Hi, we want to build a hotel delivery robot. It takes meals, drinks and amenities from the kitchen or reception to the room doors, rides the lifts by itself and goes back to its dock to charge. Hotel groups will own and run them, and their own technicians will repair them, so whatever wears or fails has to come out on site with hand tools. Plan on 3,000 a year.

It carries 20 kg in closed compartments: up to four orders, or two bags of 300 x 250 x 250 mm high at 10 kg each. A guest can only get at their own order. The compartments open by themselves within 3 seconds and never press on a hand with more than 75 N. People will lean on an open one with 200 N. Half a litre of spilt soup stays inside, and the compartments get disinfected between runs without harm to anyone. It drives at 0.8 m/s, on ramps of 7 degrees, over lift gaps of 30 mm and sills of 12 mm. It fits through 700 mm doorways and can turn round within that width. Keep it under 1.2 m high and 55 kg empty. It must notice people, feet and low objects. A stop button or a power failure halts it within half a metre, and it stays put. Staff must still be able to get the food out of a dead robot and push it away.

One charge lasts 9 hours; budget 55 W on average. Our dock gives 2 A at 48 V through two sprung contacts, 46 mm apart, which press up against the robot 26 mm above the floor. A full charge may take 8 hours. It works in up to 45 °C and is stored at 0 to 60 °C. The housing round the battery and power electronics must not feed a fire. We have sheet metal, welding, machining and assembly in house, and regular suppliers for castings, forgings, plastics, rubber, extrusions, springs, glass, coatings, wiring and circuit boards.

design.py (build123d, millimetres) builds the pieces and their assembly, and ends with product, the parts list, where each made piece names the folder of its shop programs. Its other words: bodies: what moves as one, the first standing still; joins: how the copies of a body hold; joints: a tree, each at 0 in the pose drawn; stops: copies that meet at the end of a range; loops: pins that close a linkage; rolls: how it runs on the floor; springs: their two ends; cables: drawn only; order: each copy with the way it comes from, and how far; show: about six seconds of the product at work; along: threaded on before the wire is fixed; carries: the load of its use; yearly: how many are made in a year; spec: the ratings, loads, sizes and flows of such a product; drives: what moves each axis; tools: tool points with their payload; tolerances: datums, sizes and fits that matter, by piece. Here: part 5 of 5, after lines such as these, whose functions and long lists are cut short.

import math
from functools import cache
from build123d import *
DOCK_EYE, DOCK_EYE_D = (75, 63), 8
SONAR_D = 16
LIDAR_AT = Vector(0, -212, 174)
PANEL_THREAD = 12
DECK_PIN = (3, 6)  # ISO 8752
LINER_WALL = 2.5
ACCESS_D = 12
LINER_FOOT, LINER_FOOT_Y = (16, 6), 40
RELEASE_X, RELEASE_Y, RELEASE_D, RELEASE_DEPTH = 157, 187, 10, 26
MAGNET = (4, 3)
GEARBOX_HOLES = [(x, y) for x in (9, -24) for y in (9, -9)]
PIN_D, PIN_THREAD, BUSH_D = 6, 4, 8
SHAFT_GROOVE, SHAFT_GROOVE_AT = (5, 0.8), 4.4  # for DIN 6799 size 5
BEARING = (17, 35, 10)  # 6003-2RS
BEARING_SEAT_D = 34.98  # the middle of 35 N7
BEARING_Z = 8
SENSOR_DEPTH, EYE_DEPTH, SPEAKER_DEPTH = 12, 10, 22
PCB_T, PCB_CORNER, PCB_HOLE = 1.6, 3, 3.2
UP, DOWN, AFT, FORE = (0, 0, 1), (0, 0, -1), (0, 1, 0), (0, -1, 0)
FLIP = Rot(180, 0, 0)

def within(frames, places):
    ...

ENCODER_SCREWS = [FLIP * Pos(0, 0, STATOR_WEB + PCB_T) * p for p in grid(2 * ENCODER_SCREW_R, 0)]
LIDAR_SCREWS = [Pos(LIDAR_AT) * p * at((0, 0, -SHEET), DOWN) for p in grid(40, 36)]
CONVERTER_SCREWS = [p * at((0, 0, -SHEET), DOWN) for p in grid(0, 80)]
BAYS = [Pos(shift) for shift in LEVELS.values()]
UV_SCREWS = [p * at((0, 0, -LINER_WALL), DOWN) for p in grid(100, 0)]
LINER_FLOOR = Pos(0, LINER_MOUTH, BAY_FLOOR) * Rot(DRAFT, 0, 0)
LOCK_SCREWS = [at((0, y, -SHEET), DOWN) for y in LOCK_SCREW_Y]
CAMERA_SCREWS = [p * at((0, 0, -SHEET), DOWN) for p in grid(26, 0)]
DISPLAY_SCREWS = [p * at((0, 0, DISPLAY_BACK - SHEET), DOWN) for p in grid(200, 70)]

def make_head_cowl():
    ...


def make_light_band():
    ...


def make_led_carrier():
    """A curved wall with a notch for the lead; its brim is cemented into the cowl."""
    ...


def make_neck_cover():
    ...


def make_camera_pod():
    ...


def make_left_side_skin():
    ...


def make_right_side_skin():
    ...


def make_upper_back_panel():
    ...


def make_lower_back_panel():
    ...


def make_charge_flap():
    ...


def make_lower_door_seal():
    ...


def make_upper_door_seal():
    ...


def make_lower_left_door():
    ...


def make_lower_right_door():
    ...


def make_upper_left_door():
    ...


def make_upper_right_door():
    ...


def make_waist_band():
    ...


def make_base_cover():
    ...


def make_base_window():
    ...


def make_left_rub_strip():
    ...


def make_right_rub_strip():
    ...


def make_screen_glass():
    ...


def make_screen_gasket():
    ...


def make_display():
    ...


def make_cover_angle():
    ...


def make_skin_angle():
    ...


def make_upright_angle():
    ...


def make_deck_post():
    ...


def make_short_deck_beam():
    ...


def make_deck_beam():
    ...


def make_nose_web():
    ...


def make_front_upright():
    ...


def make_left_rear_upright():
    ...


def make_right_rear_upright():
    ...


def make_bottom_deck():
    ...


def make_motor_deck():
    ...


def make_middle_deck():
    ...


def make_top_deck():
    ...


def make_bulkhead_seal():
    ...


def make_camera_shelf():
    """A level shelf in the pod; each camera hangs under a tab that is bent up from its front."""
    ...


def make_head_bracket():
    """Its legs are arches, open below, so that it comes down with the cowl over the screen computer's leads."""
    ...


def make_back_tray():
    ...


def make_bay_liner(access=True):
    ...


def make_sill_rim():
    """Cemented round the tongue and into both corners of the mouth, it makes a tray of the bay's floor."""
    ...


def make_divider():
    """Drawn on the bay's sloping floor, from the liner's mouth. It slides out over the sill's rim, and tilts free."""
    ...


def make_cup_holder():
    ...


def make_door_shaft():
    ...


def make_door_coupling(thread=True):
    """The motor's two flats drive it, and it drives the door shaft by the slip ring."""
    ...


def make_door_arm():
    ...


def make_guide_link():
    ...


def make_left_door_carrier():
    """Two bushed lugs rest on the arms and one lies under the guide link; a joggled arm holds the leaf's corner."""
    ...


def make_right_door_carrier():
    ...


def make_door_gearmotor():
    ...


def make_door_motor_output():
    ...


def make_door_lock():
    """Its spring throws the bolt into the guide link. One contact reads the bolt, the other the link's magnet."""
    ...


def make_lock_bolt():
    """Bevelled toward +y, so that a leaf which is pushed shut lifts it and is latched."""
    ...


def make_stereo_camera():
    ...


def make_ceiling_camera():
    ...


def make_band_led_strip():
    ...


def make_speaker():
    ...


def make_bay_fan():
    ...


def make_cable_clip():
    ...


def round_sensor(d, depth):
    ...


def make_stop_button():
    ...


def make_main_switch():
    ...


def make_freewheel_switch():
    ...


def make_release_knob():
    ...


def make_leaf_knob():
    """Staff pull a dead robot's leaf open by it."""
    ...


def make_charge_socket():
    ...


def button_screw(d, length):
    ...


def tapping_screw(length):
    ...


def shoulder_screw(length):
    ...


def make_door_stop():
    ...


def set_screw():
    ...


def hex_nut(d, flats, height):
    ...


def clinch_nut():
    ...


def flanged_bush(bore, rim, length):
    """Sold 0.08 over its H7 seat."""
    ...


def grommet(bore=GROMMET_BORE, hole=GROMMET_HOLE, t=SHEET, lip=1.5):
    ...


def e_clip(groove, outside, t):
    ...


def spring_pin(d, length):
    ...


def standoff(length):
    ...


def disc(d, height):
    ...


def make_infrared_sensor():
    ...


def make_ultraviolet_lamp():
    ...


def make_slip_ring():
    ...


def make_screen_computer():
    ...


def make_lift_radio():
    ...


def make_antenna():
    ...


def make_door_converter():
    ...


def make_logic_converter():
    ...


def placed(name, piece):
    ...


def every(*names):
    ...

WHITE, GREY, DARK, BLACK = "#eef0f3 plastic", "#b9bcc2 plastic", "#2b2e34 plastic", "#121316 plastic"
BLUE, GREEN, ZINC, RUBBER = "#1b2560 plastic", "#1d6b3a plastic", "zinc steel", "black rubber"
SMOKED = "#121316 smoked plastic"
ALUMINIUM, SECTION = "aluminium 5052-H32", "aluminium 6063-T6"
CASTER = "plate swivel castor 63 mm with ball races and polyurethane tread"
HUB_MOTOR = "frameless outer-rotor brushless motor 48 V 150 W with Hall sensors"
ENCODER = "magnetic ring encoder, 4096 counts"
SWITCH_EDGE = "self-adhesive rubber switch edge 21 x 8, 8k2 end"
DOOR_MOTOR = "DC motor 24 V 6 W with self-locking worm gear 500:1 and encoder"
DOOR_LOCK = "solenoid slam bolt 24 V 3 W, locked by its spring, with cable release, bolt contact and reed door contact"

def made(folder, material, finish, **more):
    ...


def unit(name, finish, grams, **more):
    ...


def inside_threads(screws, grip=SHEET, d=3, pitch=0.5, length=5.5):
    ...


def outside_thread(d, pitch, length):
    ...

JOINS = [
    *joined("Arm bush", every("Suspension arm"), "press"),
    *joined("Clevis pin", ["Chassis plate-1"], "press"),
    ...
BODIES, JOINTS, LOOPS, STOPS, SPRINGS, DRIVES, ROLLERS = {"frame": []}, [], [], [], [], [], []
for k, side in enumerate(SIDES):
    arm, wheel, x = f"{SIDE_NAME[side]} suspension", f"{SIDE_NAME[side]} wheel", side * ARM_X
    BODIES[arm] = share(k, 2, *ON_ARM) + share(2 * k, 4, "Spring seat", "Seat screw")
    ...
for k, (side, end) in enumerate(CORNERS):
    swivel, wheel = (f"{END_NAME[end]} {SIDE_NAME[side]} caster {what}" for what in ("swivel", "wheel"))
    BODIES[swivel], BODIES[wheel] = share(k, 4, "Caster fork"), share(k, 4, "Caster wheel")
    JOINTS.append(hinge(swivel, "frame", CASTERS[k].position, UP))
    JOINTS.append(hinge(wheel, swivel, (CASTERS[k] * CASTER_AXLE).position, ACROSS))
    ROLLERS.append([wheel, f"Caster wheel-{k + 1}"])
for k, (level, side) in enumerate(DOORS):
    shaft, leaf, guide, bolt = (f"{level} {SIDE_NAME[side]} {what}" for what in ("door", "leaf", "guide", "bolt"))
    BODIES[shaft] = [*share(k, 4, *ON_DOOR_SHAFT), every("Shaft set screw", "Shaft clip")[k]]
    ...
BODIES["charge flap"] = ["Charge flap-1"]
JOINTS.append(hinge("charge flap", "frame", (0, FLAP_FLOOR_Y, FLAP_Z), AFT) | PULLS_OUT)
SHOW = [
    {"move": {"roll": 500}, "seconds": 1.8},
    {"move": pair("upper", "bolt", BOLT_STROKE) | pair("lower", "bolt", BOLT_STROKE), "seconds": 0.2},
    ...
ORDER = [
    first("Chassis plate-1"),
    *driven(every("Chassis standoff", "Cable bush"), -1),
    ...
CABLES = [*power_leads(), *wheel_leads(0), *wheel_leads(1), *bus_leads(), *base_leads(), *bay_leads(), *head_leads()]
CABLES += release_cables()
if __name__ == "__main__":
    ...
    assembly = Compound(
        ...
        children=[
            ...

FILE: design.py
            *placed("Left rub strip", make_left_rub_strip()),  # Left rub strip
            *placed("Right rub strip", make_right_rub_strip()),  # Right rub strip
            *placed("Dock eye", round_sensor(DOCK_EYE_D - 0.2, EYE_DEPTH)),  # Dock eye
            *placed("Skirt screw", button_screw(5, 8)),  # Skirt screw
            *placed("Base cover", make_base_cover()),  # Base cover
            *placed("Base window", make_base_window()),  # Base window
            *placed("Infrared sensor", make_infrared_sensor()),  # Infrared sensor
            *placed("Ultrasonic sensor", round_sensor(SONAR_D, SENSOR_DEPTH)),  # Ultrasonic sensor
            *placed("Cover angle", make_cover_angle()),  # Cover angle
            *placed("Cover angle nut", clinch_nut()),  # Cover angle nut
            *placed("Cover screw", tapping_screw(13)),  # Cover screw
            *placed("Cover foot screw", button_screw(4, 10)),  # Cover foot screw
            *placed("Skin angle", make_skin_angle()),  # Skin angle
            *placed("Upright angle", make_upright_angle()),  # Upright angle
            *placed("Upright angle nut", clinch_nut()),  # Upright angle nut
            *placed("Angle screw", button_screw(4, 6)),  # Angle screw
            *placed("Left rear upright", make_left_rear_upright()),  # Left rear upright
            *placed("Right rear upright", make_right_rear_upright()),  # Right rear upright
            *placed("Upright screw", button_screw(4, 6)),  # Upright screw
            *placed("Front upright", make_front_upright()),  # Front upright
            *placed("Deck post", make_deck_post()),  # Deck post
            *placed("Short deck beam", make_short_deck_beam()),  # Short deck beam
            *placed("Deck beam", make_deck_beam()),  # Deck beam
            *placed("Beam nut", clinch_nut()),  # Beam nut
            *placed("Beam screw", button_screw(4, 8)),  # Beam screw
            *placed("Post foot screw", button_screw(6, 16)),  # Post foot screw
            *placed("Post top screw", button_screw(6, 16)),  # Post top screw
            *placed("Bottom deck", make_bottom_deck()),  # Bottom deck
            *placed("Bottom deck nut", clinch_nut()),  # Bottom deck nut
            *placed("Bottom deck screw", button_screw(4, 8)),  # Bottom deck screw
            *placed("Motor deck", make_motor_deck()),  # Motor deck
            *placed("Motor deck nut", clinch_nut()),  # Motor deck nut
            *placed("Motor deck screw", button_screw(4, 6)),  # Motor deck screw
            *placed("Nose web", make_nose_web()),  # Nose web
            *placed("Nose web nut", clinch_nut()),  # Nose web nut
            *placed("Nose web screw", button_screw(4, 6)),  # Nose web screw
            *placed("Middle deck", make_middle_deck()),  # Middle deck
            *placed("Middle deck nut", clinch_nut()),  # Middle deck nut
            *placed("Middle deck screw", button_screw(4, 6)),  # Middle deck screw
            *placed("Top deck", make_top_deck()),  # Top deck
            *placed("Top deck nut", clinch_nut()),  # Top deck nut
            *placed("Top deck screw", button_screw(4, 6)),  # Top deck screw
            *placed("Bulkhead seal", make_bulkhead_seal()),  # Bulkhead seal
            *placed("Bulkhead grommet", grommet()),  # Bulkhead grommet
            *placed("Deck pin", spring_pin(*DECK_PIN)),  # Deck pin
            *placed("Liner foot", disc(*LINER_FOOT)),  # Liner foot
            *placed("Bay liner", make_bay_liner()),  # Bay liner
            *placed("Sill rim", make_sill_rim()),  # Sill rim
            *placed("Liner screw", tapping_screw(13)),  # Liner screw
            *placed("Blind grommet", grommet(0, ACCESS_D, LINER_WALL, 1)),  # Blind grommet
            *placed("Divider", make_divider()),  # Divider
            *placed("Cup holder", make_cup_holder()),  # Cup holder
            *placed("Bay fan", make_bay_fan()),  # Bay fan
            *placed("Fan screw", tapping_screw(13)),  # Fan screw
            *placed("Ultraviolet lamp", make_ultraviolet_lamp()),  # Ultraviolet lamp
            *placed("Ultraviolet lamp screw", button_screw(3, 6)),  # Ultraviolet lamp screw
            *placed("Door gearmotor", make_door_gearmotor()),  # Door gearmotor
            *placed("Door motor output", make_door_motor_output()),  # Door motor output
            *placed("Door motor screw", button_screw(3, 6)),  # Door motor screw
            *placed("Door lock", make_door_lock()),  # Door lock
            *placed("Lock bolt", make_lock_bolt()),  # Lock bolt
            *placed("Lock screw", button_screw(3, 6)),  # Lock screw
            *placed("Link magnet", disc(*MAGNET)),  # Link magnet
            *placed("Door coupling", make_door_coupling()),  # Door coupling
            *placed("Slip ring", make_slip_ring()),  # Slip ring
            *placed("Door shaft", make_door_shaft()),  # Door shaft
            *placed("Shaft set screw", set_screw()),  # Shaft set screw
            *placed("Shaft clip", e_clip(SHAFT_GROOVE[0], 11, 0.7)),  # Shaft clip
            *placed("Shaft bush", flanged_bush(PIN_D, 12, 3)),  # Shaft bush
            *placed("Door arm", make_door_arm()),  # Door arm
            *placed("Guide link", make_guide_link()),  # Guide link
            *placed("Left door carrier", make_left_door_carrier()),  # Left door carrier
            *placed("Right door carrier", make_right_door_carrier()),  # Right door carrier
            *placed("Carrier bush", flanged_bush(PIN_D, 12, 5)),  # Carrier bush
            *placed("Deck bush", flanged_bush(PIN_D, 12, 3)),  # Deck bush
            *placed("Arm pivot screw", shoulder_screw(6)),  # Arm pivot screw
            *placed("Leaf pivot screw", shoulder_screw(6)),  # Leaf pivot screw
            *placed("Deck pivot screw", shoulder_screw(5)),  # Deck pivot screw
            *placed("Lower left door", make_lower_left_door()),  # Lower left door
            *placed("Lower right door", make_lower_right_door()),  # Lower right door
            *placed("Upper left door", make_upper_left_door()),  # Upper left door
            *placed("Upper right door", make_upper_right_door()),  # Upper right door
            *placed("Lower door seal", make_lower_door_seal()),  # Lower door seal
            *placed("Upper door seal", make_upper_door_seal()),  # Upper door seal
            *placed("Leaf knob", make_leaf_knob()),  # Leaf knob
            *placed("Door stop", make_door_stop()),  # Door stop
            *placed("Door stop nut", clinch_nut()),  # Door stop nut
            *placed("Door screw", tapping_screw(13)),  # Door screw
            *placed("Waist band", make_waist_band()),  # Waist band
            *placed("Band grommet", grommet()),  # Band grommet
            *placed("Neck cover", make_neck_cover()),  # Neck cover
            *placed("Neck screw", tapping_screw(13)),  # Neck screw
            *placed("Speaker", make_speaker()),  # Speaker
            *placed("Speaker screw", tapping_screw(13)),  # Speaker screw
            *placed("Stop button", make_stop_button()),  # Stop button
            *placed("Stop button nut", hex_nut(22, 26, 4)),  # Stop button nut
            *placed("LED carrier", make_led_carrier()),  # LED carrier
            *placed("Band LED strip", make_band_led_strip()),  # Band LED strip
            *placed("Camera pod", make_camera_pod()),  # Camera pod
            *placed("Pod screw", button_screw(4, 6)),  # Pod screw
            *placed("Pod nut", clinch_nut()),  # Pod nut
            *placed("Camera shelf", make_camera_shelf()),  # Camera shelf
            *placed("Shelf screw", button_screw(3, 6)),  # Shelf screw
            *placed("Stereo camera", make_stereo_camera()),  # Stereo camera
            *placed("Camera screw", button_screw(3, 6)),  # Camera screw
            *placed("Screen computer", make_screen_computer()),  # Screen computer
            *placed("Lift radio", make_lift_radio()),  # Lift radio
            *placed("Head standoff", standoff(8)),  # Head standoff
            *placed("Head board screw", button_screw(3, 6)),  # Head board screw
            *placed("Head bracket", make_head_bracket()),  # Head bracket
            *placed("Head screw", button_screw(4, 6)),  # Head screw
            *placed("Head nut", clinch_nut()),  # Head nut
            *placed("Head cowl", make_head_cowl()),  # Head cowl
            *placed("Cowl screw", tapping_screw(13)),  # Cowl screw
            *placed("Screen gasket", make_screen_gasket()),  # Screen gasket
            *placed("Screen glass", make_screen_glass()),  # Screen glass
            *placed("Display", make_display()),  # Display
            *placed("Display screw", button_screw(3, 6)),  # Display screw
            *placed("Ceiling camera", make_ceiling_camera()),  # Ceiling camera
            *placed("Antenna", make_antenna()),  # Antenna
            *placed("Light band", make_light_band()),  # Light band
            *placed("Back tray", make_back_tray()),  # Back tray
            *placed("Back tray screw", button_screw(4, 6)),  # Back tray screw
            *placed("Back standoff", standoff(8)),  # Back standoff
            *placed("Release knob", make_release_knob()),  # Release knob
            *placed("Release knob nut", hex_nut(RELEASE_D, 14, 4)),  # Release knob nut
            *placed("Door converter", make_door_converter()),  # Door converter
            *placed("Logic converter", make_logic_converter()),  # Logic converter
            *placed("Converter screw", button_screw(3, 6)),  # Converter screw
            *placed("Upright nut", clinch_nut()),  # Upright nut
            *placed("Cable clip", make_cable_clip()),  # Cable clip
            *placed("Skin grommet", grommet()),  # Skin grommet
            *placed("Tail grommet", grommet()),  # Tail grommet
            *placed("Back grommet", grommet()),  # Back grommet
            *placed("Flap grommet", grommet()),  # Flap grommet
            *placed("Left side skin", make_left_side_skin()),  # Left side skin
            *placed("Right side skin", make_right_side_skin()),  # Right side skin
            *placed("Skin screw", tapping_screw(13)),  # Skin screw
            *placed("Upper back panel", make_upper_back_panel()),  # Upper back panel
            *placed("Lower back panel", make_lower_back_panel()),  # Lower back panel
            *placed("Back screw", button_screw(4, 8)),  # Back screw
            *placed("Main switch", make_main_switch()),  # Main switch
            *placed("Main switch nut", hex_nut(20, 24, 4)),  # Main switch nut
            *placed("Freewheel switch", make_freewheel_switch()),  # Freewheel switch
            *placed("Freewheel switch nut", hex_nut(16, 19, 4)),  # Freewheel switch nut
            *placed("Charge socket", make_charge_socket()),  # Charge socket
            *placed("Charge socket nut", hex_nut(16, 19, 4)),  # Charge socket nut
            *placed("Charge flap", make_charge_flap()),  # Charge flap
        ]
    )

product = {
    "name": "Hotel delivery robot",
    "yearly": 3000,
    "pieces": {
        "Chassis plate": made("chassis_plate", "mild steel S235", ZINC),
        "Caster plate": unit(CASTER, ZINC, 150, material="steel"),
        "Caster fork": unit(CASTER, ZINC, 140, material="steel"),
        "Caster wheel": unit(CASTER, DARK, 130),
        "Caster screw": {"bought": "ISO7380 M5x8"},
        "Pivot clevis": made("pivot_clevis", "mild steel S235", ZINC),
        "Clevis screw": {"bought": "ISO7380 M6x12"},
        "Clevis pin": unit("spring pin ISO 8752 4 x 12", "stainless steel", 0.7, material="stainless steel"),
        "Suspension arm": made("suspension_arm", "mild steel S235", ZINC),
        "Arm bush": unit("flanged plain bush 10 x 12 x 9", "#d8d2b8 plastic", 0.7, material="acetal (POM)"),
        "Pivot pin": made("pivot_pin", "free-cutting steel 11SMnPb30", ZINC),
        "Pivot clip": {"bought": "DIN6799 8"},
        "Travel buffer": unit("self-adhesive rubber buffer 16 x 5", RUBBER, 1.3, material="rubber NR"),
        "Spring seat": made("spring_seat", "acetal (POM)", BLACK),
        "Seat screw": {"bought": "ISO7380 M5x8"},
        "Suspension spring": made("suspension_spring", "spring steel", "blackened steel"),
        "Spring tower": made("spring_tower", "mild steel S235", ZINC),
        "Tower screw": {"bought": "ISO7380 M5x10"},
        "Wheel axle": made("wheel_axle", "steel C45", "blackened steel"),
        "Stator key": unit("parallel key DIN 6885 A 6 x 6 x 12", "steel", 3, material="steel"),
        "Motor stator": unit(HUB_MOTOR, "steel", 880, threads=inside_threads(ENCODER_SCREWS, PCB_T)),
        "Motor winding": unit(HUB_MOTOR, "copper", 300),
        "Motor rotor": unit(HUB_MOTOR, "chrome", 300),
        "Wheel encoder": unit(ENCODER, GREEN, 8),
        "Encoder screw": {"bought": "ISO7380 M3x6"},
        "Encoder ring": unit(ENCODER, DARK, 6),
        "Wheel bearing inner": {"bought": "BEARING 6003"},
        "Wheel bearing outer": {"bought": "BEARING 6003"},
        "Axle seal": unit("rotary lip seal G 17 x 25 x 3", RUBBER, 3, material="rubber NBR"),
        "Wheel rim": made("wheel_rim", "mild steel S235", ZINC),
        "Hub cover": made("hub_cover", "aluminium A380", "aluminium"),
        "Hub screw": {"bought": "ISO7380 M4x10"},
        "Tyre": made("tyre", "rubber NR", RUBBER),
        "Axle clamp": made("axle_clamp", "mild steel S235", ZINC),
        "Clamp screw": {"bought": "ISO4762 M6x20"},
        "Lead sleeve": unit("insulating sleeve 6 x 7.5", RUBBER, 0.1, material="silicone"),
        "Axle bush": unit("rubber cable bush 7.4 x 8 x 12", RUBBER, 0.3, material="silicone"),
        "Cable bush": unit("rubber cable bush 9 x 12 x 5", RUBBER, 0.4, material="rubber EPDM"),
        "Battery tray": made("battery_tray", ALUMINIUM, "aluminium"),
        "Battery": unit(
            "lithium-ion battery 48 V 12 Ah with protection board, thermistor and CAN gauge", "#2a4f9c plastic", 4500
        ),
        "Battery pad": made("battery_pad", "foam", DARK),
        "Tray pad": made("tray_pad", "foam", DARK),
        "Battery screw": {"bought": "ISO7380 M5x8"},
        "Board tray": made("board_tray", ALUMINIUM, "aluminium"),
        "Motor lead clip": unit("self-adhesive cable clip 10 x 5", BLACK, 1),
        "Tray screw": {"bought": "ISO7380 M5x8"},
        "Tray standoff": {"bought": "STANDOFF M3x8"},
        "Chassis standoff": {"bought": "STANDOFF M3x12"},
        "Power board": made("power_board", "FR4", GREEN),
        "Power board screw": {"bought": "ISO7380 M3x6"},
        "Motion board": made("motion_board", "FR4", GREEN),
        "Motion board screw": {"bought": "ISO7380 M3x6"},
        "Wheel driver board": made("wheel_driver_board", "FR4", GREEN),
        "Wheel driver board screw": {"bought": "ISO7380 M3x6"},
        "Lamp board": made("lamp_board", "FR4", GREEN),
        "Lamp board screw": {"bought": "ISO7380 M3x6"},
        "Door board": made("door_board", "FR4", GREEN),
        "Door board screw": {"bought": "ISO7380 M3x6"},
        "Navigation computer": unit("fanless computer 12 V 15 W", "aluminium", 750, material="aluminium"),
        "Computer screw": {"bought": "ISO7380 M4x6"},
        "Lidar stand": made("lidar_stand", "steel DC01", ZINC),
        "Stand screw": {"bought": "ISO7380 M4x6"},
        "Lidar": unit(
            "lidar scanner 270 degrees 20 m, 12 V 3 W",
            BLACK,
            190,
            threads=inside_threads(within([Pos(-LIDAR_AT)], LIDAR_SCREWS)),
        ),
        "Lidar screw": {"bought": "ISO7380 M3x6"},
        "Contact carrier": made("contact_carrier", "ABS V0", DARK),
        "Carrier screw": {"bought": "ISO7380 M4x8"},
        "Charge pad": made("charge_pad", "brass C260", "nickel"),
        "Pad stud": {"bought": "STUD M3x10"},
        "Pad spacer": unit("brass spacer 3.2 x 5 x 2", "nickel", 0.2, material="brass"),
        "Pad lug": unit("angled ring terminal M3, 1.5 mm2, tinned", "nickel", 0.8, material="copper"),
        "Pad washer": {"bought": "DIN137 M3"},
        "Pad nut": {"bought": "ISO4032 M3"},
        "Skirt": made("skirt", "ABS V0", DARK),
        "Front left lens": made("front_left_lens", "PC", BLUE),
        "Front right lens": made("front_right_lens", "PC", BLUE),
        "Rear left lens": made("rear_left_lens", "PC", BLUE),
        "Rear right lens": made("rear_right_lens", "PC", BLUE),
        "Touch strip": unit(f"{SWITCH_EDGE}, 450 long", RUBBER, 75, material="rubber EPDM"),
        "Rear touch strip": unit(f"{SWITCH_EDGE}, 290 long", RUBBER, 48, material="rubber EPDM"),
        "Left rub strip": unit("self-adhesive rubber strip 10 x 4 x 450", RUBBER, 20, material="rubber EPDM"),
        "Right rub strip": unit("self-adhesive rubber strip 10 x 4 x 450", RUBBER, 20, material="rubber EPDM"),
        "Dock eye": unit("infrared receiver 8 mm, 5 V", BLACK, 2),
        "Skirt screw": {"bought": "ISO7380 M5x8"},
        "Base cover": made("base_cover", "ABS V0", WHITE),
        "Base window": made("base_window", "PC", SMOKED),
        "Infrared sensor": unit("infrared obstacle sensor module 5 V", BLACK, 8),
        "Ultrasonic sensor": unit("ultrasonic sensor 16 mm, 5 V", "#4a4c52 plastic", 6),
        "Cover angle": made("cover_angle", "steel DC01", ZINC),
        "Cover angle nut": {"bought": "CLINCH M4"},
        "Cover screw": {"bought": "TAPPING 4.2x13"},
        "Cover foot screw": {"bought": "ISO7380 M4x10"},
        "Skin angle": made("skin_angle", "steel DC01", ZINC),
        "Upright angle": made("upright_angle", "steel DC01", ZINC),
        "Upright angle nut": {"bought": "CLINCH M4"},
        "Angle screw": {"bought": "ISO7380 M4x6"},
        "Left rear upright": made("left_rear_upright", SECTION, "aluminium"),
        "Right rear upright": made("right_rear_upright", SECTION, "aluminium"),
        "Upright screw": {"bought": "ISO7380 M4x6"},
        "Front upright": made("front_upright", SECTION, "aluminium"),
        "Deck post": made("deck_post", "aluminium 6061-T6", "aluminium"),
        "Short deck beam": made("short_deck_beam", "steel DC01", ZINC),
        "Deck beam": made("deck_beam", "steel DC01", ZINC),
        "Beam nut": {"bought": "CLINCH M4"},
        "Beam screw": {"bought": "ISO7380 M4x8"},
        "Post foot screw": {"bought": "ISO7380 M6x16"},
        "Post top screw": {"bought": "ISO7380 M6x16"},
        "Bottom deck": made("bottom_deck", "mild steel S235", ZINC),
        "Bottom deck nut": {"bought": "CLINCH M4"},

        "Bottom deck screw": {"bought": "ISO7380 M4x8"},
        "Motor deck": made("motor_deck", ALUMINIUM, "aluminium"),
        "Motor deck nut": {"bought": "CLINCH M4"},
        "Motor deck screw": {"bought": "ISO7380 M4x6"},
        "Nose web": made("nose_web", "steel DC01", ZINC),
        "Nose web nut": {"bought": "CLINCH M4"},
        "Nose web screw": {"bought": "ISO7380 M4x6"},
        "Middle deck": made("middle_deck", "steel DC01", ZINC),
        "Middle deck nut": {"bought": "CLINCH M4"},
        "Middle deck screw": {"bought": "ISO7380 M4x6"},
        "Top deck": made("top_deck", ALUMINIUM, "aluminium"),
        "Top deck nut": {"bought": "CLINCH M4"},
        "Top deck screw": {"bought": "ISO7380 M4x6"},
        "Bulkhead seal": unit("self-adhesive EPDM foam strip 14 x 4 x 370", RUBBER, 2, material="foam"),
        "Bulkhead grommet": unit("rubber panel grommet 8 x 13 x 2", RUBBER, 1, material="rubber EPDM"),
        "Deck pin": unit("spring pin ISO 8752 3 x 6", "stainless steel", 0.2, material="stainless steel"),
        "Liner foot": unit("self-adhesive rubber buffer 16 x 6", RUBBER, 1.5, material="rubber NR"),
        "Bay liner": made("bay_liner", "ABS", GREY),
        "Sill rim": made("sill_rim", "ABS", GREY),
        "Liner screw": {"bought": "TAPPING 4.2x13"},
        "Blind grommet": unit("rubber blind grommet 12 x 2.5", GREY, 1, material="rubber EPDM"),
        "Divider": made("divider", "ABS", GREY),
        "Cup holder": made("cup_holder", "ABS", GREY),
        "Bay fan": unit("fan 40 x 40 x 10, 24 V 1 W", BLACK, 15),
        "Fan screw": {"bought": "TAPPING 4.2x13"},
        "Ultraviolet lamp": unit(
            "UV-C LED lamp 24 V 2 W", "aluminium", 45, threads=inside_threads(UV_SCREWS, LINER_WALL)
        ),
        "Ultraviolet lamp screw": {"bought": "ISO7380 M3x6"},
        "Door gearmotor": unit(DOOR_MOTOR, ZINC, 165, threads=inside_threads([Pos(x, y) for x, y in GEARBOX_HOLES], 0)),
        "Door motor output": unit(DOOR_MOTOR, "steel", 12),
        "Door motor screw": {"bought": "ISO7380 M3x6"},
        "Door lock": unit(DOOR_LOCK, ZINC, 55, threads=inside_threads(LOCK_SCREWS)),
        "Lock bolt": unit(DOOR_LOCK, "stainless steel", 6),
        "Lock screw": {"bought": "ISO7380 M3x6"},
        "Link magnet": {"bought": "MAGNET 4x3"},
        "Door coupling": made("door_coupling", "sintered steel", "blackened steel"),
        "Slip ring": unit("tolerance ring 10.5 x 12 x 8, slips at 2.5 N m", "stainless steel", 0.5, flexible=True),
        "Door shaft": made("door_shaft", "mild steel S235", ZINC),
        "Shaft set screw": {"bought": "ISO4026 M3x5"},
        "Shaft clip": {"bought": "DIN6799 5"},
        "Shaft bush": unit("flanged plain bush 6 x 8 x 3", "#d8d2b8 plastic", 0.2, material="acetal (POM)"),
        "Door arm": made("door_arm", "mild steel S235", ZINC),
        "Guide link": made("guide_link", "stainless steel 304", "stainless steel"),
        "Left door carrier": made("left_door_carrier", ALUMINIUM, "aluminium"),
        "Right door carrier": made("right_door_carrier", ALUMINIUM, "aluminium"),
        "Carrier bush": unit("flanged plain bush 6 x 8 x 5", "#d8d2b8 plastic", 0.2, material="acetal (POM)"),
        "Deck bush": unit("flanged plain bush 6 x 8 x 3", "#d8d2b8 plastic", 0.2, material="acetal (POM)"),
        "Arm pivot screw": unit(
            "low-head shoulder screw 6 x 6, M4", "stainless steel", 2.5, threads=outside_thread(4, 0.7, PIN_THREAD)
        ),
        "Leaf pivot screw": unit(
            "low-head shoulder screw 6 x 6, M4", "stainless steel", 2.5, threads=outside_thread(4, 0.7, PIN_THREAD)
        ),
        "Deck pivot screw": unit(
            "low-head shoulder screw 6 x 5, M4", "stainless steel", 2.5, threads=outside_thread(4, 0.7, PIN_THREAD)
        ),
        "Lower left door": made("lower_left_door", "ABS", WHITE),
        "Lower right door": made("lower_right_door", "ABS", WHITE),
        "Upper left door": made("upper_left_door", "ABS", WHITE),
        "Upper right door": made("upper_right_door", "ABS", WHITE),
        "Lower door seal": unit("self-adhesive hollow bulb seal 8 x 6 x 278", RUBBER, 3, material="silicone"),
        "Upper door seal": unit("self-adhesive hollow bulb seal 8 x 6 x 291", RUBBER, 3, material="silicone"),
        "Leaf knob": unit("self-adhesive knob 20 x 13", WHITE, 3, material="ABS"),
        "Door stop": unit(
            "stop pin 10 x 5 with urethane sleeve, M4", BLACK, 2, threads=outside_thread(4, 0.7, PIN_THREAD)
        ),
        "Door stop nut": {"bought": "CLINCH M4"},
        "Door screw": {"bought": "TAPPING 4.2x13"},
        "Waist band": made("waist_band", "ABS", BLACK),
        "Band grommet": unit("rubber panel grommet 8 x 13 x 2", RUBBER, 1, material="rubber EPDM"),
        "Neck cover": made("neck_cover", "ABS", WHITE),
        "Neck screw": {"bought": "TAPPING 4.2x13"},
        "Speaker": unit("speaker 50 mm 4 ohm 3 W", BLACK, 60),
        "Speaker screw": {"bought": "TAPPING 4.2x13"},
        "Stop button": unit(
            "emergency stop button 22 mm, latching, 2 NC",
            "#d3231c plastic",
            45,
            threads=outside_thread(22, 1, PANEL_THREAD),
        ),
        "Stop button nut": unit("panel nut M22 x 1", "nickel", 5, threads=inside_threads([FLIP], 0, 22, 1, 4)),
        "LED carrier": made("led_carrier", "ABS", WHITE),
        "Band LED strip": unit("self-adhesive LED strip 12 V 3 W", WHITE, 12),
        "Camera pod": made("camera_pod", "PC", SMOKED),
        "Pod screw": {"bought": "ISO7380 M4x6"},
        "Pod nut": {"bought": "CLINCH M4"},
        "Camera shelf": made("camera_shelf", "steel DC01", ZINC),
        "Shelf screw": {"bought": "ISO7380 M3x6"},
        "Stereo camera": unit("stereo depth camera, USB 5 V 2 W", DARK, 25, threads=inside_threads(CAMERA_SCREWS)),
        "Camera screw": {"bought": "ISO7380 M3x6"},
        "Screen computer": unit("single-board computer with Wi-Fi and amplifier, 12 V 6 W", GREEN, 130),
        "Lift radio": unit("long-range radio module 868 MHz, 5 V", GREEN, 20),
        "Head standoff": {"bought": "STANDOFF M3x8"},
        "Head board screw": {"bought": "ISO7380 M3x6"},
        "Head bracket": made("head_bracket", ALUMINIUM, "aluminium"),
        "Head screw": {"bought": "ISO7380 M4x6"},
        "Head nut": {"bought": "CLINCH M4"},
        "Head cowl": made("head_cowl", "ABS", WHITE),
        "Cowl screw": {"bought": "TAPPING 4.2x13"},
        "Screen gasket": made("screen_gasket", "foam", BLACK),
        "Screen glass": unit("toughened cover glass 2 mm, grey tinted", "#121316 clear", 360, material="glass"),
        "Display": unit(
            "display 10.1 inch 1280 x 800, 12 V 6 W, with capacitive touch sensor for a bonded 2 mm lens",
            "#3b3d5e plastic",
            480,
            threads=inside_threads(DISPLAY_SCREWS),
        ),
        "Display screw": {"bought": "ISO7380 M3x6"},
        "Ceiling camera": unit("infrared camera 36 mm with window, USB 5 V", BLACK, 35),
        "Antenna": unit("self-adhesive antenna", BLACK, 3),
        "Light band": made("light_band", "PC", "#c3c6e2 plastic"),
        "Back tray": made("back_tray", ALUMINIUM, "aluminium"),
        "Back tray screw": {"bought": "ISO7380 M4x6"},
        "Back standoff": {"bought": "STANDOFF M3x8"},
        "Release knob": unit(
            "twist-lock pull knob for two Bowden cables", BLACK, 20, threads=outside_thread(10, 1, PANEL_THREAD)
        ),
        "Release knob nut": unit("panel nut M10 x 1", "nickel", 2, threads=inside_threads([FLIP], 0, 10, 1, 4)),
        "Door converter": unit(
            "DC-DC converter 48 V to 24 V, 3 A", "aluminium", 260, threads=inside_threads(CONVERTER_SCREWS)
        ),
        "Logic converter": unit(
            "DC-DC converter 48 V to 12 V, 6 A", "aluminium", 260, threads=inside_threads(CONVERTER_SCREWS)
        ),
        "Converter screw": {"bought": "ISO7380 M3x6"},
        "Upright nut": {"bought": "CLINCH M4"},
        "Cable clip": unit("self-adhesive cable clip 10 x 5", BLACK, 1),
        "Skin grommet": unit("rubber panel grommet 8 x 13 x 2", RUBBER, 1, material="rubber EPDM"),
        "Tail grommet": unit("rubber panel grommet 8 x 13 x 2", RUBBER, 1, material="rubber EPDM"),
        "Back grommet": unit("rubber panel grommet 8 x 13 x 2", RUBBER, 1, material="rubber EPDM"),
        "Flap grommet": unit("rubber panel grommet 8 x 13 x 2", RUBBER, 1, material="rubber EPDM"),
        "Left side skin": made("left_side_skin", "ABS V0", WHITE),
        "Right side skin": made("right_side_skin", "ABS V0", WHITE),
        "Skin screw": {"bought": "TAPPING 4.2x13"},
        "Upper back panel": made("upper_back_panel", "ABS V0", WHITE),
        "Lower back panel": made("lower_back_panel", "ABS V0", WHITE),
        "Back screw": {"bought": "ISO7380 M4x8"},
        "Main switch": unit(
            "main switch 60 V 20 A, panel mount", BLACK, 25, threads=outside_thread(20, 1, PANEL_THREAD)
        ),
        "Main switch nut": unit("panel nut M20 x 1", "nickel", 4, threads=inside_threads([FLIP], 0, 20, 1, 4)),
        "Freewheel switch": unit(
            "rotary switch 60 V 10 A, 5 poles, panel mount", BLACK, 30, threads=outside_thread(16, 1, PANEL_THREAD)
        ),
        "Freewheel switch nut": unit("panel nut M16 x 1", "nickel", 3, threads=inside_threads([FLIP], 0, 16, 1, 4)),
        "Charge socket": unit(
            "charge socket GX16, 2 poles, 5 A", "nickel", 12, threads=outside_thread(16, 1, PANEL_THREAD)
        ),
        "Charge socket nut": unit("panel nut M16 x 1", "nickel", 3, threads=inside_threads([FLIP], 0, 16, 1, 4)),
        "Charge flap": made("charge_flap", "ABS V0", WHITE),
    },
    "bodies": BODIES,
    "joins": JOINS,
    "joints": JOINTS,
    "loops": LOOPS,
    "stops": STOPS,
    "springs": SPRINGS,
    "drives": DRIVES,
    "rolls": {"along": FORE, "wheels": ROLLERS},
    "tools": [
        {"on": liner, "at": tuple((bay * LINER_FLOOR * Pos(-60, 60)).position), "payload_kg": 10}
        for liner, bay in zip(every("Bay liner"), BAYS)
    ],
    "carries": [{"on": [liner], "newtons": 100} for liner in every("Bay liner")],
    "tolerances": {
        "Hub cover": {"features": [{"at": [BEARING_SEAT_D / 2, 0, BEARING_Z + BEARING[2] / 2], "size": "JS7"}]}
    },
    "cables": CABLES,
    "order": ORDER,
    "show": SHOW,
    # watts is the mean over a charge; celsius is the range for storage, and it works up to 45
    "spec": {"size": [459, 549, 1081], "grams": 48000, "volts": 48, "watts": 55, "run_hours": 9, "celsius": [0, 60]},
}
